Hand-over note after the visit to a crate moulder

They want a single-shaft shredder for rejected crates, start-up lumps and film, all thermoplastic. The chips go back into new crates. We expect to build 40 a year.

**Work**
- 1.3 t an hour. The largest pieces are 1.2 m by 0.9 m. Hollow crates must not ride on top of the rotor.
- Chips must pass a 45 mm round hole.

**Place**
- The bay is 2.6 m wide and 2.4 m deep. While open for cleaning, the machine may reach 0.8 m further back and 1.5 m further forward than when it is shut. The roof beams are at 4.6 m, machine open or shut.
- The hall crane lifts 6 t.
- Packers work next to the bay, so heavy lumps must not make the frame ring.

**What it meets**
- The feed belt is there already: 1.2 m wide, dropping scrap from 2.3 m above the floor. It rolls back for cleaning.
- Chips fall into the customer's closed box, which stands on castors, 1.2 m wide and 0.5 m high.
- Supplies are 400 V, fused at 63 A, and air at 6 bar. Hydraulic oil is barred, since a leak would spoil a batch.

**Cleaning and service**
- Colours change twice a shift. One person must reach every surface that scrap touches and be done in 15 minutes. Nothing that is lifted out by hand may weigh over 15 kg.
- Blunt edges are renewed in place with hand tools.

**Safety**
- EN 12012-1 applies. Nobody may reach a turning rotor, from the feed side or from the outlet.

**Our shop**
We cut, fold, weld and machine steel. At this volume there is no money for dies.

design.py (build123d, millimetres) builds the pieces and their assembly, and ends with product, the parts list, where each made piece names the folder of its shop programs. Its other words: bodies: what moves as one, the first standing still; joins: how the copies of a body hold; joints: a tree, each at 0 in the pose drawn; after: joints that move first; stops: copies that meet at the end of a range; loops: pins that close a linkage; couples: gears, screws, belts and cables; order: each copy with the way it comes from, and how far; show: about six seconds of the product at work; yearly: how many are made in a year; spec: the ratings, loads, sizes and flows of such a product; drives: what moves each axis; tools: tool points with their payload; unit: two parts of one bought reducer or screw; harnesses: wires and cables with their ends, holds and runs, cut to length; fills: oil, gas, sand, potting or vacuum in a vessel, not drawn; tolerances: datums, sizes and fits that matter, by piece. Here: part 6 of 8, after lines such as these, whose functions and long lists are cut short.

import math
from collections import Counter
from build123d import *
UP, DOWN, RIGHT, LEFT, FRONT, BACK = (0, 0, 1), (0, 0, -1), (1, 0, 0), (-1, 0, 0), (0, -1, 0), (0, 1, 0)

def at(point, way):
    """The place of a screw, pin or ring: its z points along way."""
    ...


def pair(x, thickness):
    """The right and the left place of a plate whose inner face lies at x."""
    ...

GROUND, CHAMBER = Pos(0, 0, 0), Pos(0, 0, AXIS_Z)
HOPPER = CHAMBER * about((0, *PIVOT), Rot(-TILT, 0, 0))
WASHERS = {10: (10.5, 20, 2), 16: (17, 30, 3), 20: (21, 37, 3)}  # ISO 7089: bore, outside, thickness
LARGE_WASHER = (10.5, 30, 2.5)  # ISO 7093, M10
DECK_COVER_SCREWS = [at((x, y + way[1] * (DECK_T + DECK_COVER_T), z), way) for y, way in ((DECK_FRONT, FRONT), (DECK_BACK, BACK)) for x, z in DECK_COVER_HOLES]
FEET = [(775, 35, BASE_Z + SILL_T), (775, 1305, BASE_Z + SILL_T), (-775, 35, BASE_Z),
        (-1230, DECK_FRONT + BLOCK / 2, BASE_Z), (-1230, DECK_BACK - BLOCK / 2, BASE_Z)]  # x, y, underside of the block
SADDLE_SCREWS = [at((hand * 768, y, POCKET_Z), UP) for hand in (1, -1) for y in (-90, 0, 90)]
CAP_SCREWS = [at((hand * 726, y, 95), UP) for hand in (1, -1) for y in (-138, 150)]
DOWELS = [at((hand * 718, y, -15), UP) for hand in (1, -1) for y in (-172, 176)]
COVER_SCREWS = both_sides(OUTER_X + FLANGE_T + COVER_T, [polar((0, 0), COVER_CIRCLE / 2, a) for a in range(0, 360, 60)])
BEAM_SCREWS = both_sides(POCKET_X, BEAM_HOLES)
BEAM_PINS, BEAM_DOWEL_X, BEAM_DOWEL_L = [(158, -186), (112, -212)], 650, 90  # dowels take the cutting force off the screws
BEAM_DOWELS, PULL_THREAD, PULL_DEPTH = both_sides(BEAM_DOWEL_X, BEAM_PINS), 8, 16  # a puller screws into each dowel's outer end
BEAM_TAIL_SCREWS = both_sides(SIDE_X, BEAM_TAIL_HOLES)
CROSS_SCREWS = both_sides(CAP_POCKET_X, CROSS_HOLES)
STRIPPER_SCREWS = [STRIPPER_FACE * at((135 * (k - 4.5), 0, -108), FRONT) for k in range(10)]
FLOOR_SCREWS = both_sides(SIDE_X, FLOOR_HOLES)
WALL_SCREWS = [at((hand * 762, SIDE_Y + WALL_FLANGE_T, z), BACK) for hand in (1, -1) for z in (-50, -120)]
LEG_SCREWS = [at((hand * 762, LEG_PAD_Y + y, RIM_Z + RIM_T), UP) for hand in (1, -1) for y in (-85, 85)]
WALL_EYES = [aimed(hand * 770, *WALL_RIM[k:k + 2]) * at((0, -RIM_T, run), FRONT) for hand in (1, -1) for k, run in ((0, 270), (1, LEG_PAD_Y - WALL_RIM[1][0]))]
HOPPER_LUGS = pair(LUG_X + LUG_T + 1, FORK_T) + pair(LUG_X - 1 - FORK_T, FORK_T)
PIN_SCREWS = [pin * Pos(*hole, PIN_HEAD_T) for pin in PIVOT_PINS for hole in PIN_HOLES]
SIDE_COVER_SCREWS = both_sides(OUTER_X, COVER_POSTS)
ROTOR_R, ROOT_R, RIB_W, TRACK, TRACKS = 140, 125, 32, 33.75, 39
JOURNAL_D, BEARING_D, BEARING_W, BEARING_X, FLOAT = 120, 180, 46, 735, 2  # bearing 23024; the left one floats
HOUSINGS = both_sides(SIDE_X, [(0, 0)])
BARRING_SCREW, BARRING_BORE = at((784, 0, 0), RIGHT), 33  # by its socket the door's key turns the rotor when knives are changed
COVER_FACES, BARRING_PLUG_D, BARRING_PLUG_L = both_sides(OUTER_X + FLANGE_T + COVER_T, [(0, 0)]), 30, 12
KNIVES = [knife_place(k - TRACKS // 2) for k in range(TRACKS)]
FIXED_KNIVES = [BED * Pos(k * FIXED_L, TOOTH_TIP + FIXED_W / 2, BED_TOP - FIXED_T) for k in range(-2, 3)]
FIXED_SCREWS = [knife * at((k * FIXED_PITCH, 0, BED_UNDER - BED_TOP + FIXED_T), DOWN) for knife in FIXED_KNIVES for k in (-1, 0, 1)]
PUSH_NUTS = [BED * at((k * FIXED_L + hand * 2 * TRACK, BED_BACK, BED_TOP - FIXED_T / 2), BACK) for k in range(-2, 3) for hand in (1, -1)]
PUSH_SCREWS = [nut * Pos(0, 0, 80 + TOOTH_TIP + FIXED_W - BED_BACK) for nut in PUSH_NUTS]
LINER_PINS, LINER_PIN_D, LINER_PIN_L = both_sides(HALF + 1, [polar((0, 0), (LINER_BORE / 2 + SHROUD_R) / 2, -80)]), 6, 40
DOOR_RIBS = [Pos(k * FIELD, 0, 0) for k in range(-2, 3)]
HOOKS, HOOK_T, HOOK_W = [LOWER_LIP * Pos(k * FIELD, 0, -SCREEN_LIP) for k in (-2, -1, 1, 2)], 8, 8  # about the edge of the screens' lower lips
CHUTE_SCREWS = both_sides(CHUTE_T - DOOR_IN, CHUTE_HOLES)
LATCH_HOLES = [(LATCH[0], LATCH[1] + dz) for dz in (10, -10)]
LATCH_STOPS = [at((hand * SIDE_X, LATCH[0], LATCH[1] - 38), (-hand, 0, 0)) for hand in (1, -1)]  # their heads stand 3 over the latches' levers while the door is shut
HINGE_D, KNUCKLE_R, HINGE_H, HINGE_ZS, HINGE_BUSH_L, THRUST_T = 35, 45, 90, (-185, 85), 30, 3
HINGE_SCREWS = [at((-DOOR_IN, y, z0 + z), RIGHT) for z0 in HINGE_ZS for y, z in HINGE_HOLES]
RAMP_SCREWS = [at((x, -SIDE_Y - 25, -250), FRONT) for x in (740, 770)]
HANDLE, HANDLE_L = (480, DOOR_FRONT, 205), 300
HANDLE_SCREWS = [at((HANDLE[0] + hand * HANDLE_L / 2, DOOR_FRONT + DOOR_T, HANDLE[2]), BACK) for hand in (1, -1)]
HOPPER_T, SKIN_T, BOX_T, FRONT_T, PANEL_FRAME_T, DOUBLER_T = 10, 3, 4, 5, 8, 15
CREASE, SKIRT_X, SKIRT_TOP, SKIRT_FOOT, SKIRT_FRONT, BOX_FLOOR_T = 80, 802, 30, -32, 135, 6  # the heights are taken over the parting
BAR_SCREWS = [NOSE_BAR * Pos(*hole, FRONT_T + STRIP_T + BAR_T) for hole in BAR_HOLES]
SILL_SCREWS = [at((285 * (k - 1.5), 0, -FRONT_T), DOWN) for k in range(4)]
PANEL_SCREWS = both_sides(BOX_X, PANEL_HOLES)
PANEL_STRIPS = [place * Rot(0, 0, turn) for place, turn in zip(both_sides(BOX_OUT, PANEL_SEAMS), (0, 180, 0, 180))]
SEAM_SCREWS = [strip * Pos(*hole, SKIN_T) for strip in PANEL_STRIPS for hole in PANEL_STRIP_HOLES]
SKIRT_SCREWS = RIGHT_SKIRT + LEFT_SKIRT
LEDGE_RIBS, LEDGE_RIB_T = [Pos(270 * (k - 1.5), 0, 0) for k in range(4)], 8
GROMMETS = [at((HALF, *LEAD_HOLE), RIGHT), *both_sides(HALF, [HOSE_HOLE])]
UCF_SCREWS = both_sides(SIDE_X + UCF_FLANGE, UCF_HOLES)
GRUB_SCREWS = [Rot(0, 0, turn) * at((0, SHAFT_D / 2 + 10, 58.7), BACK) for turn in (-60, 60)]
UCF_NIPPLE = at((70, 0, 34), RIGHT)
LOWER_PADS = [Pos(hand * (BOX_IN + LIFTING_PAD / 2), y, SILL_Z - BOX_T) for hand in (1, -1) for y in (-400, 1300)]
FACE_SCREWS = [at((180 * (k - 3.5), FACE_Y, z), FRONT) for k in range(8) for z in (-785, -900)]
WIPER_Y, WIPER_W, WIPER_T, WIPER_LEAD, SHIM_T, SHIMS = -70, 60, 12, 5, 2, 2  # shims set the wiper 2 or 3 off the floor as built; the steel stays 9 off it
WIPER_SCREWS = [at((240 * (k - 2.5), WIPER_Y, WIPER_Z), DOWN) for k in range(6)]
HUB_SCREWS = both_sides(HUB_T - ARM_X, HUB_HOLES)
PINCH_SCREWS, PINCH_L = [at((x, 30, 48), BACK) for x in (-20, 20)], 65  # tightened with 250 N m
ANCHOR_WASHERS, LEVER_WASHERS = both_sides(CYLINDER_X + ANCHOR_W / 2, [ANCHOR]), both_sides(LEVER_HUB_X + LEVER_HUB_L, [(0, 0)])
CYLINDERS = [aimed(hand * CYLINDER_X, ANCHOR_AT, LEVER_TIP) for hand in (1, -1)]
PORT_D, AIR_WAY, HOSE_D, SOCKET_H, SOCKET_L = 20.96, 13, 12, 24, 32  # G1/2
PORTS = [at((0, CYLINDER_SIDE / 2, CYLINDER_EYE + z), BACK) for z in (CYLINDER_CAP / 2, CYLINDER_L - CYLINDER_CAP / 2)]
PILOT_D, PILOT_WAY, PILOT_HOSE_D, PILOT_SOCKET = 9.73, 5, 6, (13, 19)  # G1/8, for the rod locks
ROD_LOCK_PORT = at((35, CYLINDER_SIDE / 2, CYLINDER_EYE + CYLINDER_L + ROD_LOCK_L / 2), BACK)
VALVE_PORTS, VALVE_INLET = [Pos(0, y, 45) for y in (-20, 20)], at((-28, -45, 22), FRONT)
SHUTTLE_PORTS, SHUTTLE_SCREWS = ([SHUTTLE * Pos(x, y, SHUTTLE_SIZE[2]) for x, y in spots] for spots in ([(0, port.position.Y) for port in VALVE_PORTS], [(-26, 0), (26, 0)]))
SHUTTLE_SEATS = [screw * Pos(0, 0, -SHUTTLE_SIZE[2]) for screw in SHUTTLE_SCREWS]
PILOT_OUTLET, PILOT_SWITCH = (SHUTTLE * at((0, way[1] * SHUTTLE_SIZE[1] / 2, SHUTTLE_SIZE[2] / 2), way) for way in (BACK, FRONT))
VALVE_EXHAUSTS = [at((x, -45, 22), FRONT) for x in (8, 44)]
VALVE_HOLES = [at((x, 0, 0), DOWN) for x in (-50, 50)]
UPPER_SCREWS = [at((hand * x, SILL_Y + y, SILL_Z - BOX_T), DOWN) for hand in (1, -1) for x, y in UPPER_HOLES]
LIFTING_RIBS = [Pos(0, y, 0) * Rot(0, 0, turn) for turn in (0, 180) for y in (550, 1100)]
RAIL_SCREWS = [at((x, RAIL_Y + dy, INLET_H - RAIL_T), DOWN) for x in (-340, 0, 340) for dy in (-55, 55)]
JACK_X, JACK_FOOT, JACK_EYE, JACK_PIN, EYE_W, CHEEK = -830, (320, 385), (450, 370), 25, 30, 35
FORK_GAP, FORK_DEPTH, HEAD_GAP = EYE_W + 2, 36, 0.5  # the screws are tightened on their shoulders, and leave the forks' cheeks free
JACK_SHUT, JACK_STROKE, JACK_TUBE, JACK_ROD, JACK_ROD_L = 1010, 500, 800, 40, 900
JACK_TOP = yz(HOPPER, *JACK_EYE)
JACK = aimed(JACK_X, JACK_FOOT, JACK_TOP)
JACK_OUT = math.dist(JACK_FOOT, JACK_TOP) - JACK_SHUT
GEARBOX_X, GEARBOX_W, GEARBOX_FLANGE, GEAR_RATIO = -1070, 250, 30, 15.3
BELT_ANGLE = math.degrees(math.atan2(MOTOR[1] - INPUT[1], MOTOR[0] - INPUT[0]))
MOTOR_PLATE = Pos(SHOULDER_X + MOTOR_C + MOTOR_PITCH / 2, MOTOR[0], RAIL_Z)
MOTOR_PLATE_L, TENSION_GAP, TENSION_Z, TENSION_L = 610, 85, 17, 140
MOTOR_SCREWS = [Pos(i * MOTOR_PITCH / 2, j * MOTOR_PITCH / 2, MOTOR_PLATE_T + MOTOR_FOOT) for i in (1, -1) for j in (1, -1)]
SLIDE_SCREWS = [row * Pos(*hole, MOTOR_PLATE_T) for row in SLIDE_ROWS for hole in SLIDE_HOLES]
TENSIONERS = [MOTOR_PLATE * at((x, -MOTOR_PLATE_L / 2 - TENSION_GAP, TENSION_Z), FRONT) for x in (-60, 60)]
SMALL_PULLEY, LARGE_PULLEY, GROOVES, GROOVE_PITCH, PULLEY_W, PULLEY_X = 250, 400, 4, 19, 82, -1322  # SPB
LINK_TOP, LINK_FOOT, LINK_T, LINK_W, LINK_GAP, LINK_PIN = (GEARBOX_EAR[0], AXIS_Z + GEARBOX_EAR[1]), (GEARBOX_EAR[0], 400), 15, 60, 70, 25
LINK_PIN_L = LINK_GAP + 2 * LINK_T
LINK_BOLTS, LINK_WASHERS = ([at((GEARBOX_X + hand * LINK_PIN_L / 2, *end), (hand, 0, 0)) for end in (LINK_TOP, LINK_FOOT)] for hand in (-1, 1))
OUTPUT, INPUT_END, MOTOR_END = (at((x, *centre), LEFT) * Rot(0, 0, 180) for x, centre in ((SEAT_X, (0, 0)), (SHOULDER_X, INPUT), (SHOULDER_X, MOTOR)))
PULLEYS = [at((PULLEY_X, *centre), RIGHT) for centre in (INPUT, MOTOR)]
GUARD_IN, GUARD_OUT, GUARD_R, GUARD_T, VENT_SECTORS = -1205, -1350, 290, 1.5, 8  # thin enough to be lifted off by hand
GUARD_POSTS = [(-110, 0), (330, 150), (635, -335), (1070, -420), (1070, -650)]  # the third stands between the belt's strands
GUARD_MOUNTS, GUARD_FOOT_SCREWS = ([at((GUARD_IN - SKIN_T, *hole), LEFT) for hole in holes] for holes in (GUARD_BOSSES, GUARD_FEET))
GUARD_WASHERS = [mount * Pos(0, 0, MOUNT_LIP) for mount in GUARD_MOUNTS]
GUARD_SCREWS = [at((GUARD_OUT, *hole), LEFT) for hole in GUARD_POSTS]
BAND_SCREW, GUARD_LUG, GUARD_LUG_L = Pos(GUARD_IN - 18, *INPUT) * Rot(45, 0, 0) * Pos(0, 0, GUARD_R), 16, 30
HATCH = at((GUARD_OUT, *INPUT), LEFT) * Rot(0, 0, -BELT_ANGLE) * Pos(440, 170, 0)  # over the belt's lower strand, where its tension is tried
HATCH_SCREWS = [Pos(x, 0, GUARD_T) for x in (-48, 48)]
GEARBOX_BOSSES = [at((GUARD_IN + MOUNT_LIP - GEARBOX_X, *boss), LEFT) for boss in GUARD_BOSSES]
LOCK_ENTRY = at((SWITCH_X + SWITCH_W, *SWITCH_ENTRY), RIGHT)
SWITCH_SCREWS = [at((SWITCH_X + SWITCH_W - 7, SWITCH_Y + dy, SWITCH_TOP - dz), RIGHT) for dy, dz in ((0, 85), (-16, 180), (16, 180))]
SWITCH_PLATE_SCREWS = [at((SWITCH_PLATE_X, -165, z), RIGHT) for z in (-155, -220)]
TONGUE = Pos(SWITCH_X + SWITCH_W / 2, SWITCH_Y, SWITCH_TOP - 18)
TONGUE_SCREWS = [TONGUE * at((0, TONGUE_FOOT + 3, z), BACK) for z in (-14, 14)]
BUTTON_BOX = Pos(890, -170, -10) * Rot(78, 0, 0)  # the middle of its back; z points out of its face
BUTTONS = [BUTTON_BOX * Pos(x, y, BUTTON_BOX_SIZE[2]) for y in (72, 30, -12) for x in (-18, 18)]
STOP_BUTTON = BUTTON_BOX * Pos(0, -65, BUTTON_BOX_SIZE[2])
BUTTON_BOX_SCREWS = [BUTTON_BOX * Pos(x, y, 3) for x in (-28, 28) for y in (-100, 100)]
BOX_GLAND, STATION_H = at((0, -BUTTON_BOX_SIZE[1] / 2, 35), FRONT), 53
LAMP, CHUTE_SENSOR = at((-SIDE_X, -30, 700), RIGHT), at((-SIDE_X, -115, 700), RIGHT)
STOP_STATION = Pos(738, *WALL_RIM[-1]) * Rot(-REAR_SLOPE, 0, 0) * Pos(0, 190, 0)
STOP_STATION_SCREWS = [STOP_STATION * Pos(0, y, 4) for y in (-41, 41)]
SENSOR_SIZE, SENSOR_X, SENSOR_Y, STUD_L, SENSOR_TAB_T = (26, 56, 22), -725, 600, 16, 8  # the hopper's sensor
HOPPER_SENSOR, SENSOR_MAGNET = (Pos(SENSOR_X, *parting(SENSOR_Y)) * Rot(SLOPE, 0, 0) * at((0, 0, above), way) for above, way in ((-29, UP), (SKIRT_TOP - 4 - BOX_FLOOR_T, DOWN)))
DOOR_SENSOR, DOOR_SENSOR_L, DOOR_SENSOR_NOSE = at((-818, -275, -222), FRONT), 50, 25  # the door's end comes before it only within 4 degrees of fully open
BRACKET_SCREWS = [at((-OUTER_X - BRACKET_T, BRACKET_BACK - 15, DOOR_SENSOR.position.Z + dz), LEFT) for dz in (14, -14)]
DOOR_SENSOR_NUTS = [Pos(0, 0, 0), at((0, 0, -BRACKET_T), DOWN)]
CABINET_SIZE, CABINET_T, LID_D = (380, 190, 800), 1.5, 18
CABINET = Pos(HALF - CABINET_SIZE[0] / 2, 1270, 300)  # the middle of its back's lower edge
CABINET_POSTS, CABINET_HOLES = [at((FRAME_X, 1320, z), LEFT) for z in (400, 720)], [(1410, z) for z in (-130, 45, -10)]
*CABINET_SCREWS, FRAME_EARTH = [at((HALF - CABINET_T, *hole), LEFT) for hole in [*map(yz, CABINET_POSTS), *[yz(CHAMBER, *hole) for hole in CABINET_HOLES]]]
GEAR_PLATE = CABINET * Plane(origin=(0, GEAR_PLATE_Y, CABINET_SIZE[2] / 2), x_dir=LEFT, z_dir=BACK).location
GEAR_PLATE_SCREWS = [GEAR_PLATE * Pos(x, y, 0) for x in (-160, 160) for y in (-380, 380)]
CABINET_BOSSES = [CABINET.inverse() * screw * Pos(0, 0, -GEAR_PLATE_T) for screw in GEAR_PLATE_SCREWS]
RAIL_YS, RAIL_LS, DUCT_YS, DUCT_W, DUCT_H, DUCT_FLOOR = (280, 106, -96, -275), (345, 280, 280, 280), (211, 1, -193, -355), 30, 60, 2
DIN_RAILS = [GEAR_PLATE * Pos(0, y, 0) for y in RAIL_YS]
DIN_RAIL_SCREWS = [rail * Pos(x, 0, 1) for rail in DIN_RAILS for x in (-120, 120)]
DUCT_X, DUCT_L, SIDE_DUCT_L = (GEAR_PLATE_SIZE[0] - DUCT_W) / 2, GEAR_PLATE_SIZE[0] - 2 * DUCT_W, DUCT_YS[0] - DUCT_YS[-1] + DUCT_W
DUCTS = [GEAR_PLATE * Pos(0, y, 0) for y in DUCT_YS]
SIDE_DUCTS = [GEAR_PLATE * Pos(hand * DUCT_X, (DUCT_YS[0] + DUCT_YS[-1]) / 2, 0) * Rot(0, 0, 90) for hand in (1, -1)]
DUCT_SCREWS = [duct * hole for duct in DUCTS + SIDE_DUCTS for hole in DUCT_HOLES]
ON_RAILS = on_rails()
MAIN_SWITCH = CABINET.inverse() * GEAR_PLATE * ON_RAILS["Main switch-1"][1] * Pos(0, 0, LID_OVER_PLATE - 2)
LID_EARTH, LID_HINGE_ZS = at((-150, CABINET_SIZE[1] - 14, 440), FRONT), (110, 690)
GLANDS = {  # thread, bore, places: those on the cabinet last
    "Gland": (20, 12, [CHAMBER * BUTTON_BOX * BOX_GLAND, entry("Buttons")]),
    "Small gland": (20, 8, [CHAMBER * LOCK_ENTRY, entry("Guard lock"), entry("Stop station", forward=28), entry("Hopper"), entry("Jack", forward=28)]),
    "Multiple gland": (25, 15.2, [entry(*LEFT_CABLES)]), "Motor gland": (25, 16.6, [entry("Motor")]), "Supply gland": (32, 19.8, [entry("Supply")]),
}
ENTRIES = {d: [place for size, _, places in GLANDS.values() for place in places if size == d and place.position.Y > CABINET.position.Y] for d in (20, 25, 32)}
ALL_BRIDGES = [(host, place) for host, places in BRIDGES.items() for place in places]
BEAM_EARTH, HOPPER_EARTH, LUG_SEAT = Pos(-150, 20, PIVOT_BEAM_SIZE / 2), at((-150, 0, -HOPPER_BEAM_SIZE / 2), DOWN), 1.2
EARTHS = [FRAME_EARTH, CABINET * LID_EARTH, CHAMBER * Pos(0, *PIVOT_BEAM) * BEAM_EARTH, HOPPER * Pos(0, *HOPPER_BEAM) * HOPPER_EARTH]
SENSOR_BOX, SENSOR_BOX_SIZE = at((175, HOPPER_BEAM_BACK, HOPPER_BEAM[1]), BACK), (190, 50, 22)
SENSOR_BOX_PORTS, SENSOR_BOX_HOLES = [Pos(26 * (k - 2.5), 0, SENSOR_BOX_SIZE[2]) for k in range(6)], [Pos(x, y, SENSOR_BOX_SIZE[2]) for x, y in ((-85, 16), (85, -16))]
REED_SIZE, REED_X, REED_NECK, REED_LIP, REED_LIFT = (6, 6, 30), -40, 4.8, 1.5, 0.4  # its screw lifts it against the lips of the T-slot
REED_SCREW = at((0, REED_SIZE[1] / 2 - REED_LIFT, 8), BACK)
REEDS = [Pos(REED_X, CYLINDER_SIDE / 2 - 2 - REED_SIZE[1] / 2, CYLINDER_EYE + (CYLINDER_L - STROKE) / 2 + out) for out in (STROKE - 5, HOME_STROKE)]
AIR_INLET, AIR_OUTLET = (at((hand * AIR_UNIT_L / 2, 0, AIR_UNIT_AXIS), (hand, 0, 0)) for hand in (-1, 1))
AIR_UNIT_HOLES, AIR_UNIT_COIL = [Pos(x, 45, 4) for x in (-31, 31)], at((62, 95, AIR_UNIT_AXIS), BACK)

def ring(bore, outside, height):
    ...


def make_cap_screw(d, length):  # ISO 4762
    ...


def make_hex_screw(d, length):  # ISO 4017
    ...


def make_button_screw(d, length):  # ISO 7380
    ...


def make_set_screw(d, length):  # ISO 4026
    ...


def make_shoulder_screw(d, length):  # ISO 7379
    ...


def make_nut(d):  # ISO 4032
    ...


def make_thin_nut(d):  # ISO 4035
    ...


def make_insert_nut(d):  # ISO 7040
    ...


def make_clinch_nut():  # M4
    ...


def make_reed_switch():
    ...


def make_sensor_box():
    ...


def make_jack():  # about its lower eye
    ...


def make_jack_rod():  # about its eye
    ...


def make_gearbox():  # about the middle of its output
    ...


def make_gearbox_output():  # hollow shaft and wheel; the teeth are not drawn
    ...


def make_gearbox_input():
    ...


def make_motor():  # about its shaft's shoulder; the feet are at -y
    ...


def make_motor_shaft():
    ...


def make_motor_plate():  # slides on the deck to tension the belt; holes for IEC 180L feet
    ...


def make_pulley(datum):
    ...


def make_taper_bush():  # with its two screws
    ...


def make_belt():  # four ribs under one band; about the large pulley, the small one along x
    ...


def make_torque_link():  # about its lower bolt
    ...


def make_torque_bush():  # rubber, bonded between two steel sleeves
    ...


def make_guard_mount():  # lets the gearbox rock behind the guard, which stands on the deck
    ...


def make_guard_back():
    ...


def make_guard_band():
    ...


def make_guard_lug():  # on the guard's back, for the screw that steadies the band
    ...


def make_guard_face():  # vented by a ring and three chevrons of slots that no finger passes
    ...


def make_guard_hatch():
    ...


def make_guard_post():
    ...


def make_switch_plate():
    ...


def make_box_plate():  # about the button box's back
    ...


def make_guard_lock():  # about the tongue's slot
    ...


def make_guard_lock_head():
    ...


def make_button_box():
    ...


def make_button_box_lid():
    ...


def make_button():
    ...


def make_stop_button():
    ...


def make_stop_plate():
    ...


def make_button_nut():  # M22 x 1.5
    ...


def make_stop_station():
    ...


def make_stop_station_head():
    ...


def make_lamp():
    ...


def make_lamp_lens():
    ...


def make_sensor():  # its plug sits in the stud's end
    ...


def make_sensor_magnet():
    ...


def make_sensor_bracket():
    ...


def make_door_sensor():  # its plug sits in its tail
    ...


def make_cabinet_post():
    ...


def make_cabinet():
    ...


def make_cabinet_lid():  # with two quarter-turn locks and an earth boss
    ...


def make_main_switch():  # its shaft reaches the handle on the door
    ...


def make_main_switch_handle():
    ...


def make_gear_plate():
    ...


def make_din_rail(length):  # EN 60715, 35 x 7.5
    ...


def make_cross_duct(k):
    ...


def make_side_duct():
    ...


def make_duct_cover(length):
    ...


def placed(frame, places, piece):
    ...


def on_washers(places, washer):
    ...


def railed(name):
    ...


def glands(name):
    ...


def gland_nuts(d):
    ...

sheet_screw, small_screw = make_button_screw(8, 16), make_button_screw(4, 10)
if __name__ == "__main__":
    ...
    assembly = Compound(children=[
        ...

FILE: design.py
        *placed(CYLINDERS[0], REEDS, make_reed_switch()),  # Reed switch
        *placed(CYLINDERS[0], [reed * REED_SCREW for reed in REEDS], make_set_screw(3, 6)),  # Reed screw
        HOPPER * SENSOR_BOX * make_sensor_box(),  # Sensor box-1
        *placed(HOPPER * SENSOR_BOX, SENSOR_BOX_HOLES, make_cap_screw(4, 30)),  # Sensor box screw

        JACK * make_jack(),  # Jack-1
        JACK * Pos(0, 0, JACK_SHUT + JACK_OUT) * make_jack_rod(),  # Jack rod-1
        *placed(GROUND, [at((JACK_X - CHEEK - HEAD_GAP, *eye), LEFT) for eye in (JACK_FOOT, JACK_TOP)], make_shoulder_screw(JACK_PIN, 2 * CHEEK)),  # Shoulder screw

        CHAMBER * Pos(GEARBOX_X, 0, 0) * make_gearbox(),  # Gearbox-1
        CHAMBER * OUTPUT * make_gearbox_output(),  # Gearbox output-1
        CHAMBER * INPUT_END * make_gearbox_input(),  # Gearbox input-1
        *placed(Pos(GEARBOX_X, *LINK_FOOT), pair((LINK_GAP + LINK_T) / 2, 0), make_torque_link()),  # Torque link
        at((GEARBOX_X, *LINK_FOOT), RIGHT) * make_torque_bush(),  # Torque bush-1
        *placed(GROUND, LINK_BOLTS, make_shoulder_screw(LINK_PIN, LINK_PIN_L)),  # Link bolt
        *placed(GROUND, LINK_WASHERS, ring(*WASHERS[20])),  # Link washer
        *placed(GROUND, on_washers(LINK_WASHERS, WASHERS[20]), make_insert_nut(20)),  # Link nut
        MOTOR_PLATE * make_motor_plate(),  # Motor plate-1
        *placed(MOTOR_PLATE, SLIDE_SCREWS, ring(*WASHERS[16])),  # Slide washer
        *placed(MOTOR_PLATE, on_washers(SLIDE_SCREWS, WASHERS[16]), make_hex_screw(16, 55)),  # Slide screw
        *placed(GROUND, [block * Pos(0, 0, TENSION_L - TENSION_GAP) for block in TENSIONERS], make_hex_screw(16, TENSION_L)),  # Tension screw
        *placed(GROUND, TENSIONERS, make_nut(16)),  # Tension nut
        CHAMBER * MOTOR_END * make_motor(),  # Motor-1
        CHAMBER * MOTOR_END * make_motor_shaft(),  # Motor shaft-1
        *placed(MOTOR_PLATE, MOTOR_SCREWS, make_hex_screw(12, 45)),  # Motor screw
        CHAMBER * PULLEYS[0] * make_pulley(LARGE_PULLEY),  # Large pulley-1
        CHAMBER * PULLEYS[1] * make_pulley(SMALL_PULLEY),  # Small pulley-1
        *placed(CHAMBER, PULLEYS, make_taper_bush()),  # Taper bush
        CHAMBER * PULLEYS[0] * Rot(0, 0, BELT_ANGLE) * make_belt(),  # Belt-1
        CHAMBER * make_guard_back(),  # Guard back-1
        *placed(CHAMBER, [at((GUARD_IN - SKIN_T, *hole), LEFT) for hole in GUARD_POSTS], make_guard_post()),  # Guard post
        *placed(CHAMBER, GUARD_MOUNTS, make_guard_mount()),  # Guard mount
        *placed(CHAMBER, GUARD_WASHERS, ring(*LARGE_WASHER)),  # Guard washer
        *placed(CHAMBER, on_washers(GUARD_WASHERS, LARGE_WASHER), make_hex_screw(10, 35)),  # Guard back screw
        *placed(CHAMBER, GUARD_FOOT_SCREWS, make_cap_screw(6, 10)),  # Guard foot screw
        CHAMBER * make_guard_band(),  # Guard band-1
        CHAMBER * BAND_SCREW * Pos(0, 0, -GUARD_T - 0.1) * make_guard_lug(),  # Guard lug-1
        CHAMBER * BAND_SCREW * make_button_screw(6, 12),  # Band screw-1
        CHAMBER * make_guard_face(),  # Guard face-1
        *placed(CHAMBER, GUARD_SCREWS, sheet_screw),  # Guard screw
        CHAMBER * HATCH * make_guard_hatch(),  # Guard hatch-1
        *placed(CHAMBER * HATCH, HATCH_SCREWS, make_button_screw(4, 8)),  # Hatch screw
        *placed(CHAMBER * HATCH, [screw * at((0, 0, -2 * GUARD_T), DOWN) for screw in HATCH_SCREWS], make_clinch_nut()),  # Hatch nut

        CHAMBER * make_switch_plate(),  # Switch plate-1
        CHAMBER * BUTTON_BOX * make_box_plate(),  # Box plate-1
        *placed(CHAMBER, SWITCH_PLATE_SCREWS, make_cap_screw(8, 20)),  # Switch plate screw
        CHAMBER * TONGUE * make_guard_lock(),  # Guard lock-1
        CHAMBER * TONGUE * make_guard_lock_head(),  # Guard lock head-1
        *placed(CHAMBER, SWITCH_SCREWS, make_cap_screw(5, 45)),  # Guard lock screw
        CHAMBER * BUTTON_BOX * make_button_box(),  # Button box-1
        CHAMBER * BUTTON_BOX * make_button_box_lid(),  # Button box lid-1
        *placed(CHAMBER, BUTTON_BOX_SCREWS, small_screw),  # Button box screw
        CHAMBER * BUTTONS[0] * make_button(),  # Amber button-1
        CHAMBER * BUTTONS[1] * make_button(),  # Blue button-1
        *placed(CHAMBER, BUTTONS[2:4], make_button()),  # White button
        CHAMBER * BUTTONS[4] * make_button(),  # Green button-1
        CHAMBER * BUTTONS[5] * make_button(),  # Black button-1
        CHAMBER * STOP_BUTTON * make_stop_plate(),  # Stop plate-1
        CHAMBER * STOP_BUTTON * Pos(0, 0, 1) * make_stop_button(),  # Stop button-1
        *placed(CHAMBER, [button * at((0, 0, -3), DOWN) for button in [*BUTTONS, STOP_BUTTON]], make_button_nut()),  # Button nut
        CHAMBER * STOP_STATION * make_stop_station(),  # Stop station-1
        CHAMBER * STOP_STATION * Pos(0, 0, STATION_H) * make_stop_station_head(),  # Stop station head-1
        *placed(CHAMBER, STOP_STATION_SCREWS, small_screw),  # Stop station screw
        LAMP * make_lamp(),  # Lamp-1
        LAMP * make_lamp_lens(),  # Lamp lens-1
        CHUTE_SENSOR * make_sensor(),  # Chute sensor-1
        CHAMBER * make_sensor_bracket(),  # Sensor bracket-1
        *placed(CHAMBER, BRACKET_SCREWS, make_cap_screw(8, 16)),  # Bracket screw
        CHAMBER * DOOR_SENSOR * make_door_sensor(),  # Door sensor-1
        *placed(CHAMBER * DOOR_SENSOR, DOOR_SENSOR_NUTS, make_thin_nut(12)),  # Door sensor nut
        CHAMBER * HOPPER_SENSOR * make_sensor(),  # Hopper sensor-1
        CHAMBER * HOPPER_SENSOR * at((0, 0, -SENSOR_TAB_T), DOWN) * make_thin_nut(12),  # Hopper sensor nut-1
        HOPPER * SENSOR_MAGNET * make_sensor_magnet(),  # Sensor magnet-1
        HOPPER * SENSOR_MAGNET * at((0, 0, -BOX_FLOOR_T), DOWN) * make_nut(8),  # Magnet nut-1

        *placed(GROUND, CABINET_POSTS, make_cabinet_post()),  # Cabinet post
        CABINET * make_cabinet(),  # Cabinet-1
        CABINET * make_cabinet_lid(),  # Cabinet lid-1
        *placed(GROUND, CABINET_SCREWS, sheet_screw),  # Cabinet screw
        *placed(GROUND, [earth * Pos(0, 0, LUG_SEAT) for earth in EARTHS], make_hex_screw(8, 12)),  # Earth screw
        *glands("Gland"),  # Gland
        *glands("Small gland"),  # Small gland
        *glands("Multiple gland"),  # Multiple gland
        *glands("Motor gland"),  # Motor gland
        *glands("Supply gland"),  # Supply gland
        *gland_nuts(20),  # Gland nut
        *gland_nuts(25),  # Motor gland nut
        *gland_nuts(32),  # Supply gland nut
        GEAR_PLATE * make_gear_plate(),  # Gear plate-1
        *placed(GROUND, GEAR_PLATE_SCREWS, make_cap_screw(8, 12)),  # Gear plate screw
        DIN_RAILS[0] * make_din_rail(RAIL_LS[0]),  # Terminal rail-1
        *placed(GROUND, DIN_RAILS[1:], make_din_rail(RAIL_LS[1])),  # DIN rail
        *placed(GROUND, DIN_RAIL_SCREWS, make_button_screw(4, 6)),  # DIN rail screw
        DUCTS[0] * make_cross_duct(0),  # Top duct-1
        DUCTS[1] * make_cross_duct(1),  # Upper duct-1
        DUCTS[2] * make_cross_duct(2),  # Lower duct-1
        DUCTS[3] * make_cross_duct(3),  # Bottom duct-1
        *placed(GROUND, SIDE_DUCTS, make_side_duct()),  # Side duct
        *placed(GROUND, DUCTS, make_duct_cover(DUCT_L)),  # Duct cover
        *placed(GROUND, SIDE_DUCTS, make_duct_cover(SIDE_DUCT_L)),  # Side duct cover
        *placed(GROUND, DUCT_SCREWS, make_button_screw(4, 6)),  # Duct screw
        GEAR_PLATE * ON_RAILS["Main switch-1"][1] * make_main_switch(),  # Main switch-1
        CABINET * MAIN_SWITCH * make_main_switch_handle(),  # Main switch handle-1
        CABINET * MAIN_SWITCH * at((0, 0, -CABINET_T), DOWN) * make_button_nut(),  # Handle nut-1
        *railed("Control terminal"),  # Control terminal
        *railed("Power terminal"),  # Power terminal
        *railed("End stop"),  # End stop
        *railed("Rotor breaker"),  # Rotor breaker
        *railed("Rotor contactor"),  # Rotor contactor
        *railed("Current relay"),  # Current relay
        *railed("Line contactor"),  # Line contactor
        *railed("Monitor fuses"),  # Monitor fuses
        *railed("Branch breaker"),  # Branch breaker
        *railed("Jack starter"),  # Jack starter
        *railed("Power supply"),  # Power supply
        *railed("Standstill monitor"),  # Standstill monitor
        *railed("Earth block"),  # Earth block
        *railed("Safety relay"),  # Safety relay
        *railed("Controller"),  # Controller
        *railed("Distribution block"),  # Distribution block
    ])


# ---- Parts list
BLACK, GREY, BARE = "#1c1c1f paint", "#b9b9b6 paint", "steel"
S235, S355, C45, CRMO, WEAR = "mild steel S235", "structural steel S355", "steel C45", "alloy steel 42CrMo4", "wear steel 450 HB"
MADE = {
    (S235, BLACK): "Beam shell, Conduit, Leg flange, Toe, Side sill, Front sill cap, Rear sill cap, Rear sill, Post, Post side, Deck, Deck end, Deck rib, Guard bracket, Key peg, Wall rim, Left wall rim, "
                   "Tie bridge, Sensor tab, Cabinet post, Cover post, Side cover, Left side cover, Door plate, Door shelf, Chute front, Chute back, Chute side, Left chute side, "
                   "Floor lip, Sensor bracket, Deck cover, Screen keeper, Seal bar, Guard back, Guard post, Guard lug, Guard band, Guard face, Guard hatch, Box plate, Neck flange, Neck guard",
    (S355, BLACK): "Right beam end, Left beam end, Right frame, Left frame, Saddle pad, Leg pad, Foot block, Torque lug, Jack foot, Tension block, Right saddle, Left saddle, Right cap, Left cap, Wall flange, "
                   "Wall eye, Floor rib, Pivot beam, Pivot lug, Door end, Door rib, Door bar, Screen hook, Lock flange, Hinge block, Lever, Lever hub, Torque link, Motor plate, Slide bar, Switch plate",
    (S235, GREY): "Box rim, Left box rim, Box floor, Left box floor, Panel frame, Side panel, Left side panel, Front panel, Left front panel, Rear panel, Left rear panel, Panel strip, Jack hood, Front wall, Nose beam, Nose bar, Nose cap, Rear deck, Upper side, Left upper side, Roof, Upper flange",
    (S355, GREY): "Doubler, Lifting pad, Lifting rib, Hopper beam, Hopper lug, Jack bracket, Anchor pin",
    (S235, BARE): "Fill bar, Wiper shim, Inlet liner, Left inlet liner, Ceiling, Baffle, Curtain backing, Curtain clamp, Sill strip",
    (S355, BARE): "Lower liner, Upper liner, Crossbeam, Knife beam, Rear wall, Screen, Hopper wall, Back wall, Ledge, Ledge rib, Pusher arm, Pusher beam, Pusher backing, Pusher heel",
    (S355, "zinc steel"): "Door ramp, Swing washer, Rotor end plate, Anchor washer, Lever washer",
    ("galvanised steel DX51D", "zinc steel"): "Gear plate",
    (WEAR, BARE): "Floor, Stripper bar, Pusher face",
    (C45, BLACK): "Bearing housing, Bearing cover, Drive cover",
    (CRMO, BARE): "Rotor, Backing block, Wedge, Hinge pin, Lock bolt, Pivot pin, Pusher shaft",
    ("tool steel D2", "ground steel"): "Fixed knife",
    ("tool steel D2", "blackened steel"): "Rotor knife",  # black, since the heat of a brown hard coat would soften it
    ("bronze CuSn12", "bronze"): "Thrust washer",
    ("concrete", "concrete"): "Beam fill",
    ("UHMW-PE", "white plastic"): "Wiper",
    ("rubber NBR", "black rubber"): "Seal strip",
}
FASTENERS = {
    "Foot nut": ("ISO4032 M24", FEET), "Saddle screw": ("ISO4017 M20x50", SADDLE_SCREWS), "Cap screw": ("ISO4762 M20x130", CAP_SCREWS), "Dowel": ("ISO2338 12x30", DOWELS),
    "Crossbeam screw": ("ISO4762 M16x130", CROSS_SCREWS), "Stripper screw": ("ISO10642 M12x35", STRIPPER_SCREWS), "Beam screw": ("ISO4762 M20x100", BEAM_SCREWS),
    "Beam tail screw": ("ISO4762 M20x60", BEAM_TAIL_SCREWS), "Push screw": ("ISO4017 M12x80", PUSH_SCREWS),
    "Push nut": ("ISO4032 M12", PUSH_NUTS), "Wall screw": ("ISO4762 M16x45", WALL_SCREWS), "Leg screw": ("ISO4017 M16x30", LEG_SCREWS),
    "Side cover screw": ("ISO7380 M8x16", SIDE_COVER_SCREWS), "Floor screw": ("ISO4762 M12x45", FLOOR_SCREWS), "Wedge screw": ("ISO4762 M12x30", KNIVES),
    "Cover screw": ("ISO4762 M12x55", COVER_SCREWS), "Rotor end screw": ("ISO4017 M24x60", [OUTPUT]), "Chute screw": ("ISO7380 M8x16", CHUTE_SCREWS),
    "Latch screw": ("ISO7380 M5x12", 2 * LATCH_HOLES), "Handle screw": ("ISO4762 M8x20", HANDLE_SCREWS), "Tongue screw": ("ISO7380 M4x10", TONGUE_SCREWS),
    "Hinge screw": ("ISO4762 M16x45", HINGE_SCREWS), "Ramp screw": ("ISO4762 M10x40", RAMP_SCREWS), "Panel screw": ("ISO7380 M8x12", PANEL_SCREWS),
    "Skirt screw": ("ISO7380 M6x10", SKIRT_SCREWS), "Seam screw": ("ISO7380 M6x10", SEAM_SCREWS), "Seal bar screw": ("ISO4017 M10x25", BAR_SCREWS), "Pivot pin screw": ("ISO4762 M8x25", PIN_SCREWS),
    "Grub screw": ("ISO4026 M10x10", 2 * GRUB_SCREWS), "Anchor screw": ("ISO4762 M12x30", ANCHOR_WASHERS), "Flange bearing screw": ("ISO4762 M16x45", UCF_SCREWS),
    "Curtain screw": ("ISO4017 M10x20", RAIL_SCREWS), "Face screw": ("ISO10642 M12x25", FACE_SCREWS), "Wiper screw": ("ISO10642 M8x25", WIPER_SCREWS),
    "Hub screw": ("ISO10642 M16x35", HUB_SCREWS), "Lever screw": ("ISO4017 M16x35", LEVER_WASHERS), "Pinch screw": (f"ISO4762 M16x{PINCH_L}", 2 * PINCH_SCREWS), "Link washer": ("ISO7089 M20", LINK_WASHERS),
    "Link nut": ("ISO7040 M20", LINK_BOLTS), "Slide screw": ("ISO4017 M16x55", SLIDE_SCREWS), "Tension screw": (f"ISO4017 M16x{TENSION_L}", TENSIONERS),
    "Tension nut": ("ISO4032 M16", TENSIONERS), "Motor screw": ("ISO4017 M12x45", MOTOR_SCREWS), "Guard back screw": ("ISO4017 M10x35", GUARD_MOUNTS),
    "Band screw": ("ISO7380 M6x12", [BAND_SCREW]), "Guard screw": ("ISO7380 M8x16", GUARD_SCREWS), "Switch plate screw": ("ISO4762 M8x20", SWITCH_PLATE_SCREWS), "Guard lock screw": ("ISO4762 M5x45", SWITCH_SCREWS),
    "Button box screw": ("ISO7380 M4x10", BUTTON_BOX_SCREWS), "Stop station screw": ("ISO7380 M4x10", STOP_STATION_SCREWS), "Cabinet screw": ("ISO7380 M8x16", CABINET_SCREWS),
    "Gear plate screw": ("ISO4762 M8x12", GEAR_PLATE_SCREWS), "DIN rail screw": ("ISO7380 M4x6", DIN_RAIL_SCREWS), "Valve screw": ("ISO7380 M6x12", VALVE_HOLES),
    "Latch stop screw": ("ISO4762 M8x16", LATCH_STOPS), "Grease plug": ("ISO4026 M6x6", HOUSINGS), "Air unit screw": ("ISO4762 M6x16", AIR_UNIT_HOLES),
    "Sensor box screw": ("ISO4762 M4x30", SENSOR_BOX_HOLES), "Magnet nut": ("ISO4032 M8", [SENSOR_MAGNET]), "Earth screw": ("ISO4017 M8x12", EARTHS), "Duct screw": ("ISO7380 M4x6", DUCT_SCREWS),
    "Upper screw": ("ISO4017 M10x16", UPPER_SCREWS), "Reed screw": ("ISO4026 M3x6", REEDS), "Hatch screw": ("ISO7380 M4x8", HATCH_SCREWS), "Sill screw": ("ISO4017 M8x16", SILL_SCREWS),
    "Seal bar washer": ("ISO7089 M10", BAR_SCREWS), "Slide washer": ("ISO7089 M16", SLIDE_SCREWS), "Hopper sensor nut": ("ISO4035 M12", [HOPPER_SENSOR]),
    "Barring screw": ("ISO4762 M20x30", [BARRING_SCREW]), "Guard foot screw": ("ISO4762 M6x10", GUARD_FOOT_SCREWS), "Hatch nut": ("CLINCH M4", HATCH_SCREWS),
    "Liner pin": ("ISO2338 6x40", LINER_PINS), "Shuttle block screw": ("ISO4762 M6x55", SHUTTLE_SCREWS), "Bracket screw": ("ISO4762 M8x16", BRACKET_SCREWS), "Deck cover screw": ("ISO7380 M8x12", DECK_COVER_SCREWS),
}
BRIGHT_SCREWS = "Face screw, Skirt screw, Seam screw, Latch screw, Hatch screw, Band screw, Ramp screw, Tongue screw, Cabinet screw, Gear plate screw, DIN rail screw, Duct screw"


def thread(d, pitch, start, end, male=True):
    return {"threads": [{"male": male, "d": d, "pitch": pitch, "from": [0, 0, start], "to": [0, 0, end]}]}


def tapped(d, pitch, places, depth):
    return {"threads": [{"male": False, "d": d, "pitch": pitch, "from": list(place.position), "to": list((place * Pos(0, 0, -depth)).position)} for place in places]}


def air_ports(large, small):
    return {"threads": tapped(PORT_D, 1.814, large, 15)["threads"] + tapped(PILOT_D, 0.907, small, 9)["threads"]}


CROSS_DUCTS = "Top duct, Upper duct, Lower duct, Bottom duct"
GLAND_NUTS = ("Gland nut", "Motor gland nut", "Supply gland nut")
BOUGHT = {  # as sold: its pieces, each with material, finish, grams and threads
    "machine mount 184, stud M24, 2500 kg": {"Foot": ("steel", "zinc steel", 4900, thread(24, 3, 66, 185)), "Foot sole": ("rubber NBR", "black rubber", 400)},
    "hexagon key 17, long, ISO 2936": {"Hexagon key": ("steel", "zinc steel", 820)},
    "wrapped composite bush 40 x 44 x 40": {"Pivot bush": ("steel, bronze and PTFE", BARE, 79)},
    "wrapped composite bush 35 x 39 x 30": {"Hinge bush": ("steel, bronze and PTFE", BARE, 52)},
    "wrapped composite bush 30 x 34 x 30": {"Lever bush": ("steel, bronze and PTFE", BARE, 45)},
    "rotary shaft seal 140 x 170 x 12, type A, nbr": {"Inner seal": ("rubber NBR", "black rubber", 140)},
    "rotary shaft seal 110 x 130 x 12, type A, nbr": {"Outer seal": ("rubber NBR", "black rubber", 75)},
    "spherical roller bearing 23024, 120 x 180 x 46, 355 kN": {"Bearing outer ring": ("bearing steel 100Cr6", "ground steel", 1600), "Bearing inner ring": ("bearing steel 100Cr6", "ground steel", 2520)},
    "lock nut KM24, M120 x 2": {"Lock nut": ("steel", BARE, 1080, thread(JOURNAL_D, 2, 0, 20, male=False))},
    "large plain washer 10.5 x 30 x 2.5": dict.fromkeys(("Curtain washer", "Guard washer"), ("steel", "zinc steel", 12)),
    "tab washer MB24, 120 x 164 x 2": {"Tab washer": ("steel", BARE, 105)},
    "shaft circlip DIN 471 35 x 1.5, groove 33 x 1.6": {"Hinge circlip": ("spring steel", "blackened steel", 4, {"flexible": True})},
    "straight cone grease nipple M10 x 1": dict.fromkeys(("Grease nipple", "Flange bearing nipple"), ("steel", "zinc steel", 7, thread(10, 1, 0, -5.5))),
    "hex flange bolt M16 x 140, class 10.9, DIN 6921": {"Fixed knife screw": ("steel, class 10.9", "blackened steel", 267, thread(16, 2, -96, -140))},
    "taper screw plug DIN906 M30x1.5, steel, hexagon socket 17": {"Barring plug": (S235, "blackened steel", 48, thread(BARRING_PLUG_D, 1.5, 0, -BARRING_PLUG_L))},
    "pull dowel 16 m6 x 90, hardened, internal thread M8, air flat, ISO 8735": {"Beam dowel": ("steel", "ground steel", 135, tapped(PULL_THREAD, 1.25, [Pos(0, 0, BEAM_DOWEL_L)], PULL_DEPTH))},
    "parallel key DIN 6885 A 28 x 16 x 200": {"Rotor key": (C45, BARE, 680)},
    "shoulder screw 10 x 16, M8, ISO 7379, 12.9": {"Washer pivot": ("alloy steel 12.9", "blackened steel", 24.1, thread(8, 1.25, -2.8, -13))},
    "disc spring DIN 2093 B 20 x 10.2 x 0.8": {"Washer spring": ("spring steel", "blackened steel", 1.5, {"flexible": True})},
    "toggle latch 110 long, with ring": {"Latch": ("steel", "zinc steel", 120)},
    "bow handle 300 x 20, M8": {"Handle": ("aluminium", "black paint", 320, tapped(8, 1.25, [at((hand * HANDLE_L / 2, 0, 0), DOWN) for hand in (1, -1)], 16))},
    "square flange ball bearing unit, size 212, shaft 60": {
        "Flange bearing": ("cast iron", "dark grey paint", 3825, tapped(10, 1, [UCF_NIPPLE], 8)), "Flange bearing ring": ("bearing steel 100Cr6", "ground steel", 675, tapped(10, 1.5, GRUB_SCREWS, 10))},
    "ISO air cylinder 125 x 400, magnetic piston, swivel eye and rod fork, 7360 N at 6 bar, with spring-applied rod lock 8800 N": {
        "Cylinder": ("aluminium", "aluminium", 17000, air_ports(PORTS, [ROD_LOCK_PORT])), "Cylinder rod": ("steel", "chrome", 7300)},
    "elbow flow control G1/2, 12 mm tube": {"Flow control": ("brass", "nickel", 90, thread(PORT_D, 1.814, 0, -9))},
    "push-in tee G1/2, 12 mm tube": {"Tee fitting": ("brass", "nickel", 90, thread(PORT_D, 1.814, 0, -9))},
    "solenoid valve 5/3, G1/2, exhausted middle, two coils 24 V 3 W": {
        "Air valve": ("aluminium", "aluminium", 1300, {"threads": tapped(PORT_D, 1.814, [*VALVE_PORTS, VALVE_INLET, *VALVE_EXHAUSTS], 15)["threads"] + tapped(6, 1, VALVE_HOLES + SHUTTLE_SEATS, 12)["threads"]})},
    "shuttle valve block G1/2 for the valve, with face seals and two signal ports G1/8": {"Shuttle block": ("aluminium", "aluminium", 690, air_ports(SHUTTLE_PORTS, [PILOT_OUTLET, PILOT_SWITCH]))},
    "push-in tee G1/8, 6 mm tube": {"Pilot tee": ("brass", "nickel", 28, thread(PILOT_D, 0.907, 0, -6))},
    "push-in elbow G1/8, 6 mm tube": {"Pilot elbow": ("brass", "nickel", 22, thread(PILOT_D, 0.907, 0, -6))},
    "pressure switch G1/8, closed under 0.3 bar, with lead, 24 V": {"Pressure switch": ("brass and pa66", "nickel", 60, thread(PILOT_D, 0.907, 0, -6))},
    "elbow fitting G1/2 for a 12 mm tube, 10 bar": {"Feed elbow": ("brass", "nickel", 70, thread(PORT_D, 1.814, 0, -9))},
    "sintered silencer G1/2": {"Silencer": ("bronze", "bronze", 55, thread(PORT_D, 1.814, 0, -9))},
    "air service unit G1/2: lockable dump valve, filter-regulator, soft-start valve 24 V 3 W": {
        "Air service unit": ("aluminium, zinc and pc", "grey paint", 2100, tapped(PORT_D, 1.814, [AIR_INLET, AIR_OUTLET], 15))},
    "rubber grommet for a 40 mm hole, 40 x 34, 10 mm panel": {"Grommet": ("rubber NBR", "black rubber", 11, {"flexible": True})},
    "push-in oval grommet for a slot 60 x 32": {"Slot grommet": ("rubber NBR", "black rubber", 7)},
    "push-in cable bushing for a 1 inch steel conduit": {"Conduit bush": ("pa66", "black plastic", 2.4)},
    "reed switch for a cylinder's T-slot, 24 V": {"Reed switch": ("pa66", "black plastic", 3, tapped(3, 0.5, [REED_SCREW], REED_SIZE[1] - REED_LIFT))},
    "passive distributor, 6 sockets M12, with cable": {"Sensor box": ("pa66", "black plastic", 230)},
    "fork pin 30 x 61, hardened and ground, with circlip groove": {"Fork pin": ("hardened shaft steel", "ground steel", 380)},
    "shaft circlip DIN 471 30 x 1.5, groove 28.6 x 1.6": {"Circlip": ("spring steel", "blackened steel", 3, {"flexible": True})},
    "screw jack actuator 25 kN, stroke 500, self-locking worm, safety nut, end switches, 400 V 0.75 kW": {"Jack": ("steel", BLACK, 44000), "Jack rod": ("steel", "blackened steel", 8000)},
    "shoulder screw 25 x 70, M20, ISO 7379, 12.9": {"Shoulder screw": ("steel", "blackened steel", 450, thread(20, 2.5, -2 * CHEEK, -2 * CHEEK - 27))},
    "shoulder screw 25 x 100, M20, ISO 7379, 12.9": {"Link bolt": ("steel", "blackened steel", 565, thread(20, 2.5, -LINK_PIN_L, -LINK_PIN_L - 27))},
    "bonded rubber bush 25 x 80 x 60/70, 25 kN radial, 5 kN/mm": {"Torque bush": ("steel and rubber", "black rubber", 970)},
    "rubber mounting grommet with steel spacer, bore 10.5, for a 32 mm hole, 3 mm panel": {"Guard mount": ("rubber NBR", "black rubber", 24, {"flexible": True})},

    "shaft-mounted helical gearbox 15.3:1, hollow shaft 100, 12000 N m": {
        "Gearbox": ("cast iron", BLACK, 290000, tapped(10, 1.5, GEARBOX_BOSSES, 25)), "Gearbox output": ("steel", BARE, 28000), "Gearbox input": ("steel", BARE, 6600)},
    "three-phase motor IEC 180L B3, 4 poles, 400 V 22 kW": {"Motor": ("cast iron", BLACK, 175000), "Motor shaft": ("steel", BARE, 10000)},
    "V-pulley for taper bush 3020, SPB 400 x 4": {"Large pulley": ("cast iron", "blackened steel", 25000)},
    "V-pulley for taper bush 3020, SPB 250 x 4": {"Small pulley": ("cast iron", "blackened steel", 16000)},
    "taper bush 3020, bore 48": {"Taper bush": ("cast iron", "blackened steel", 2400)},
    "banded V-belt 4 x SPB 2800": {"Belt": ("rubber", "black rubber", 2900, {"flexible": True})},
    "solenoid guard lock 45 x 195, holding 2500 N, 24 V 8 W": {
        "Guard lock": ("pa66", "#c8281e plastic", 380, tapped(20, 1.5, [TONGUE.inverse() * LOCK_ENTRY], 10)), "Guard lock head": ("zinc", "zinc steel", 170)},
    "tongue with foot, for the guard lock": {"Tongue": ("stainless steel", "stainless steel", 23)},
    "push-button enclosure 85 x 235 x 95, IP65": {"Button box": ("pc", "#d8d8d4 plastic", 270, tapped(20, 1.5, [BOX_GLAND], 3)), "Button box lid": ("pc", "#d8d8d4 plastic", 60)},
    **{f"industrial push button 22 mm, momentary, flush, 1 {'NC' if colour == 'black' else 'NO'}, {colour}": {f"{colour.title()} button": ("pa66", f"{shade} plastic", 35, thread(22, 1.5, -1, -14))}
       for colour, shade in (("amber", "#d98a1c"), ("blue", "#1f4f9e"), ("white", "white"), ("green", "#1d5a36"), ("black", "black"))},
    "emergency stop button 22 mm, 40 mm head, twist release, 2 NC": {"Stop button": ("pa66", "#c8281e plastic", 60, thread(22, 1.5, -1, -14))},
    "backing disc 52 for an emergency stop": {"Stop plate": ("pa66", "yellow plastic", 2)},
    "ring nut M22 x 1.5": dict.fromkeys(("Button nut", "Handle nut"), ("pa66", "black plastic", 3, thread(22, 1.5, 0, 7, male=False))),
    "boxed emergency stop with fixing lugs, 40 mm head, 2 NC": {"Stop station": ("pc", "yellow plastic", 150), "Stop station head": ("pa66", "#c8281e plastic", 30)},
    "cable gland M20 x 1.5, cable 7 to 13 mm, nylon, IP68": {"Gland": ("pa66", "grey plastic", 12, thread(20, 1.5, 0, -9))},
    "LED spot lamp 58, stud M12, plug M8, 24 V 5 W": {"Lamp": ("aluminium", "black paint", 150, thread(12, 1.75, 0, -STUD_L)), "Lamp lens": ("glass", "clear", 25)},
    "coded safety sensor 26 x 56, stud M12, plug M8, 24 V": dict.fromkeys(("Chute sensor", "Hopper sensor"), ("pa66", "#c8281e plastic", 60, thread(12, 1.75, 0, -STUD_L))),
    "inductive sensor M12 x 1 x 50, range 8, PNP, plug M8, 24 V": {"Door sensor": ("brass and pa66", "nickel", 25, thread(12, 1, DOOR_SENSOR_NOSE - 6, DOOR_SENSOR_NOSE - DOOR_SENSOR_L))},
    "thin nut M12 x 1, ISO 8675": {"Door sensor nut": ("steel", "zinc steel", 8, thread(12, 1, 0, 6, male=False))},
    "coded magnet 26 x 56, stud M8": {"Sensor magnet": ("pa66", "#c8281e plastic", 60, thread(8, 1.25, 0, -STUD_L))},
    "steel enclosure 380 x 800 x 190, IP54": {
        "Cabinet": ("steel", "#12162c paint", 8400, tapped(8, 1.25, CABINET_BOSSES, 9.5)), "Cabinet lid": ("steel", "#12162c paint", 4200, tapped(8, 1.25, [LID_EARTH], 12.5))},
    **{f"cable gland M{GLANDS[name][0]} x 1.5, {takes}": {name: ("pa66", "grey plastic", grams, thread(GLANDS[name][0], 1.5, 0, -9))} for name, takes, grams in (
        ("Small gland", "cable 6 to 9 mm", 14), ("Multiple gland", "seal for 6 cables of 5 mm", 19), ("Motor gland", "cable 13 to 18 mm", 18), ("Supply gland", "cable 11 to 21 mm", 30))},
    **{f"gland lock nut M{d} x 1.5": {name: ("pa66", "grey plastic", d / 10, thread(d, 1.5, 0, 6, male=False))} for d, name in zip(ENTRIES, GLAND_NUTS)},
    "padlockable door handle, 22 mm, for a square shaft 6": {"Main switch handle": ("pa66", "#c8281e plastic", 70, thread(22, 1.5, -1, -14))},
    "top-hat rail 35 x 7.5 x 345": {"Terminal rail": ("steel", "zinc steel", 120)},
    "top-hat rail 35 x 7.5 x 280": {"DIN rail": ("steel", "zinc steel", 100)},
    f"slotted wiring duct 30 x 60 x {DUCT_L}": dict.fromkeys(CROSS_DUCTS.split(", "), ("PVC", "grey plastic", 45)),
    f"slotted wiring duct 30 x 60 x {SIDE_DUCT_L}": {"Side duct": ("PVC", "grey plastic", 110)},
    f"cover for a wiring duct 30 x {DUCT_L}": {"Duct cover": ("PVC", "grey plastic", 20)},
    f"cover for a wiring duct 30 x {SIDE_DUCT_L}": {"Side duct cover": ("PVC", "grey plastic", 40)},
    **{sold: {name: ("PA6-GF30 V0", "light grey plastic", grams)} for name, sold, grams in (
        ("Control terminal", "rail terminal 1.5 mm2 17.5 A", 5.9), ("Power terminal", "rail terminal 16 mm2 76 A", 28), ("End stop", "end clip for a 35 mm rail", 8),
        ("Main switch", "main switch for a rail, 3 poles, 400 V 63 A, with door shaft", 300), ("Rotor breaker", "motor breaker 3-pole 37 to 50 A, double box clamps", 900),
        ("Line contactor", "contactor 3-pole 65 A, mirror contact, coil 24 V DC", 900), ("Current relay", "current relay 3-pole 6 to 60 A, 24 V", 350),
        ("Rotor contactor", "reversing contactor pair 3-pole 65 A, wired and interlocked, mirror contacts, double box clamps, coils 24 V DC", 1900),
        ("Monitor fuses", "fuse holder for a rail, 3-pole 10 x 38, clamps 25 mm2, with 2 A fuses", 190),
        ("Jack starter", "hybrid reversing starter 400 V 0.2 to 2.4 A, with overload trip and self-checking safe stop, 24 V", 220),
        ("Branch breaker", "circuit breaker 3-pole C10 400 V, clamps 25 mm2", 330), ("Power supply", "rail power supply 24 V 5 A 120 W, wide input", 432.3),
        ("Standstill monitor", "motor standstill monitor 24 V", 190), ("Earth block", "earth block for a rail, 7 x 16 mm2", 90), ("Safety relay", "safety relay 24 V", 192.7),
        ("Controller", "PLC module 24 V 16 in 10 out", 598.9), ("Distribution block", "distribution block for a rail, 18 x 2.5 mm2", 60))},
}
PAIRS = ("Deck rib, Slide bar, Tab washer, Hinge circlip, Key peg, Saddle pad, Leg pad, Deck end, Tension block, Lower liner, Upper liner, Rear wall, Wall flange, Floor rib, Pivot lug, "
         "Bearing outer ring, Bearing inner ring, Lock nut, Grease nipple, Door end, Screen, Latch, Hinge block, Thrust washer, Lock bolt, Hopper wall, Doubler, "
         "Panel frame, Nose cap, Pivot pin, Anchor pin, Anchor washer, Flange bearing, Flange bearing ring, Upper flange, Pusher arm, Pusher shaft, Lever, Lever hub, Lever bush, Lever washer, Cylinder, "
         "Cylinder rod, Fork pin, Circlip, Shoulder screw, Torque link, Taper bush, White button, Cabinet post, Flange bearing nipple, Silencer, Feed elbow, "
         "Pivot bush, Bearing housing, Inner seal, Conduit bush, Reed switch, Side duct, Side duct cover, "
         "Fill bar, Deck cover, Screen keeper, Swing washer, Washer spring, Washer pivot, Link bolt, Guard mount, Guard washer, Door sensor nut, Pilot elbow")
COUNT = {
    **dict.fromkeys(PAIRS.split(", "), 2), **{name: len(places) for name, (_, places) in FASTENERS.items()},
    **dict.fromkeys(("Foot block", "Foot", "Foot sole"), len(FEET)), **dict.fromkeys(("Rotor knife", "Backing block", "Wedge"), TRACKS),
    "Fixed knife": len(FIXED_KNIVES), "Cover post": len(SIDE_COVER_SCREWS), "Door rib": len(DOOR_RIBS), "Hinge bush": 2 * len(HINGE_ZS), "Hopper lug": len(HOPPER_LUGS),
    "Guard post": len(GUARD_POSTS), "Button nut": len(BUTTONS) + 1, **Counter(name for name, _ in ON_RAILS.values()), "DIN rail": len(DIN_RAILS) - 1,
    **{name: len(places) for name, (*_, places) in GLANDS.items()}, **dict(zip(GLAND_NUTS, map(len, ENTRIES.values()))), "Duct cover": len(DUCTS),
    "Flow control": len(CYLINDERS) * len(PORTS), "Tee fitting": len(VALVE_PORTS), "Tie bridge": len(ALL_BRIDGES), "Lifting pad": len(LOWER_PADS), "Lifting rib": len(LIFTING_RIBS),
    "Fixed knife screw": len(FIXED_SCREWS), "Curtain washer": len(RAIL_SCREWS), "Grommet": len(GROMMETS), "Wiper shim": SHIMS,
    "Beam dowel": len(BEAM_DOWELS), "Screen hook": len(HOOKS), "Ledge rib": len(LEDGE_RIBS), "Wall eye": len(WALL_EYES), "Panel strip": len(PANEL_STRIPS),
}


def copies(names):
    """The copies in a list such as "Lever, Cylinder-2, @door": a piece's name stands for all of its copies."""
    found = []
    for name in names.split(", "):
        found += [name] if "-" in name or "@" in name else [f"{name}-{k + 1}" for k in range(COUNT.get(name, 1))]
    return found


# ---- Joins
def join(how, names, others):
    """Each of the first to each of the others."""
    return [[a, b, how] for a in copies(names) for b in copies(others)]


def join_in_turn(how, names, others):
    """The first to the first, the second to the second; where the others are fewer, each takes its share."""
    first, second = copies(names), copies(others)
    return [[a, second[k * len(second) // len(first)], how] for k, a in enumerate(first)]


FRAMES, SADDLES, RIMS, BOX_RIMS = "Right frame, Left frame", "Right saddle, Left saddle", "Wall rim, Left wall rim", "Box rim, Left box rim"
BEAM_ENDS, UPPER_SIDES, INLET_LINERS = "Right beam end, Left beam end", "Upper side, Left upper side", "Inlet liner, Left inlet liner"
# Screws in rotor, pusher, swing washers, anchor pins, jack forks, stripper bar, seal bar and curtain clamp go in with thread-locking compound; it is listed as no join
JOINS = [
    *join("weld", "Beam shell, Toe, Fill bar", BEAM_ENDS), *join("weld", "Toe, Conduit", "Beam shell"), *join("weld", "Rear sill", FRAMES),
    *[seam for name in (BEAM_ENDS, "Saddle pad", "Leg pad") for seam in join_in_turn("weld", name, FRAMES)],
    *join("weld", "Leg flange, Side sill, Key peg, Foot block-1, Foot block-2", "Right frame"), *join("weld", "Front sill cap, Rear sill cap, Foot block-1, Foot block-2", "Side sill"),
    *join("weld", "Post, Deck, Deck end, Deck rib, Foot block-3", "Left frame"), *join("weld", "Post side", "Post"), *join_in_turn("weld", "Foot block-4, Foot block-5", "Deck end"),
    *join("weld", "Deck end, Deck rib, Slide bar, Torque lug, Jack foot, Tension block, Guard bracket, Foot block-4, Foot block-5", "Deck"), *join("rests", "Hexagon key", "Key peg"),
    *join("press", "Conduit bush", "Conduit"), *join("press", "Slot grommet", "Right frame"), *join_in_turn("press", "Dowel", SADDLES), *join("press", "Beam dowel", "Knife beam"),
    *join_in_turn("press", "Liner pin", SADDLES), *join("press", "Torque bush", "Torque lug"), *join("snap", "Guard mount", "Guard back"),
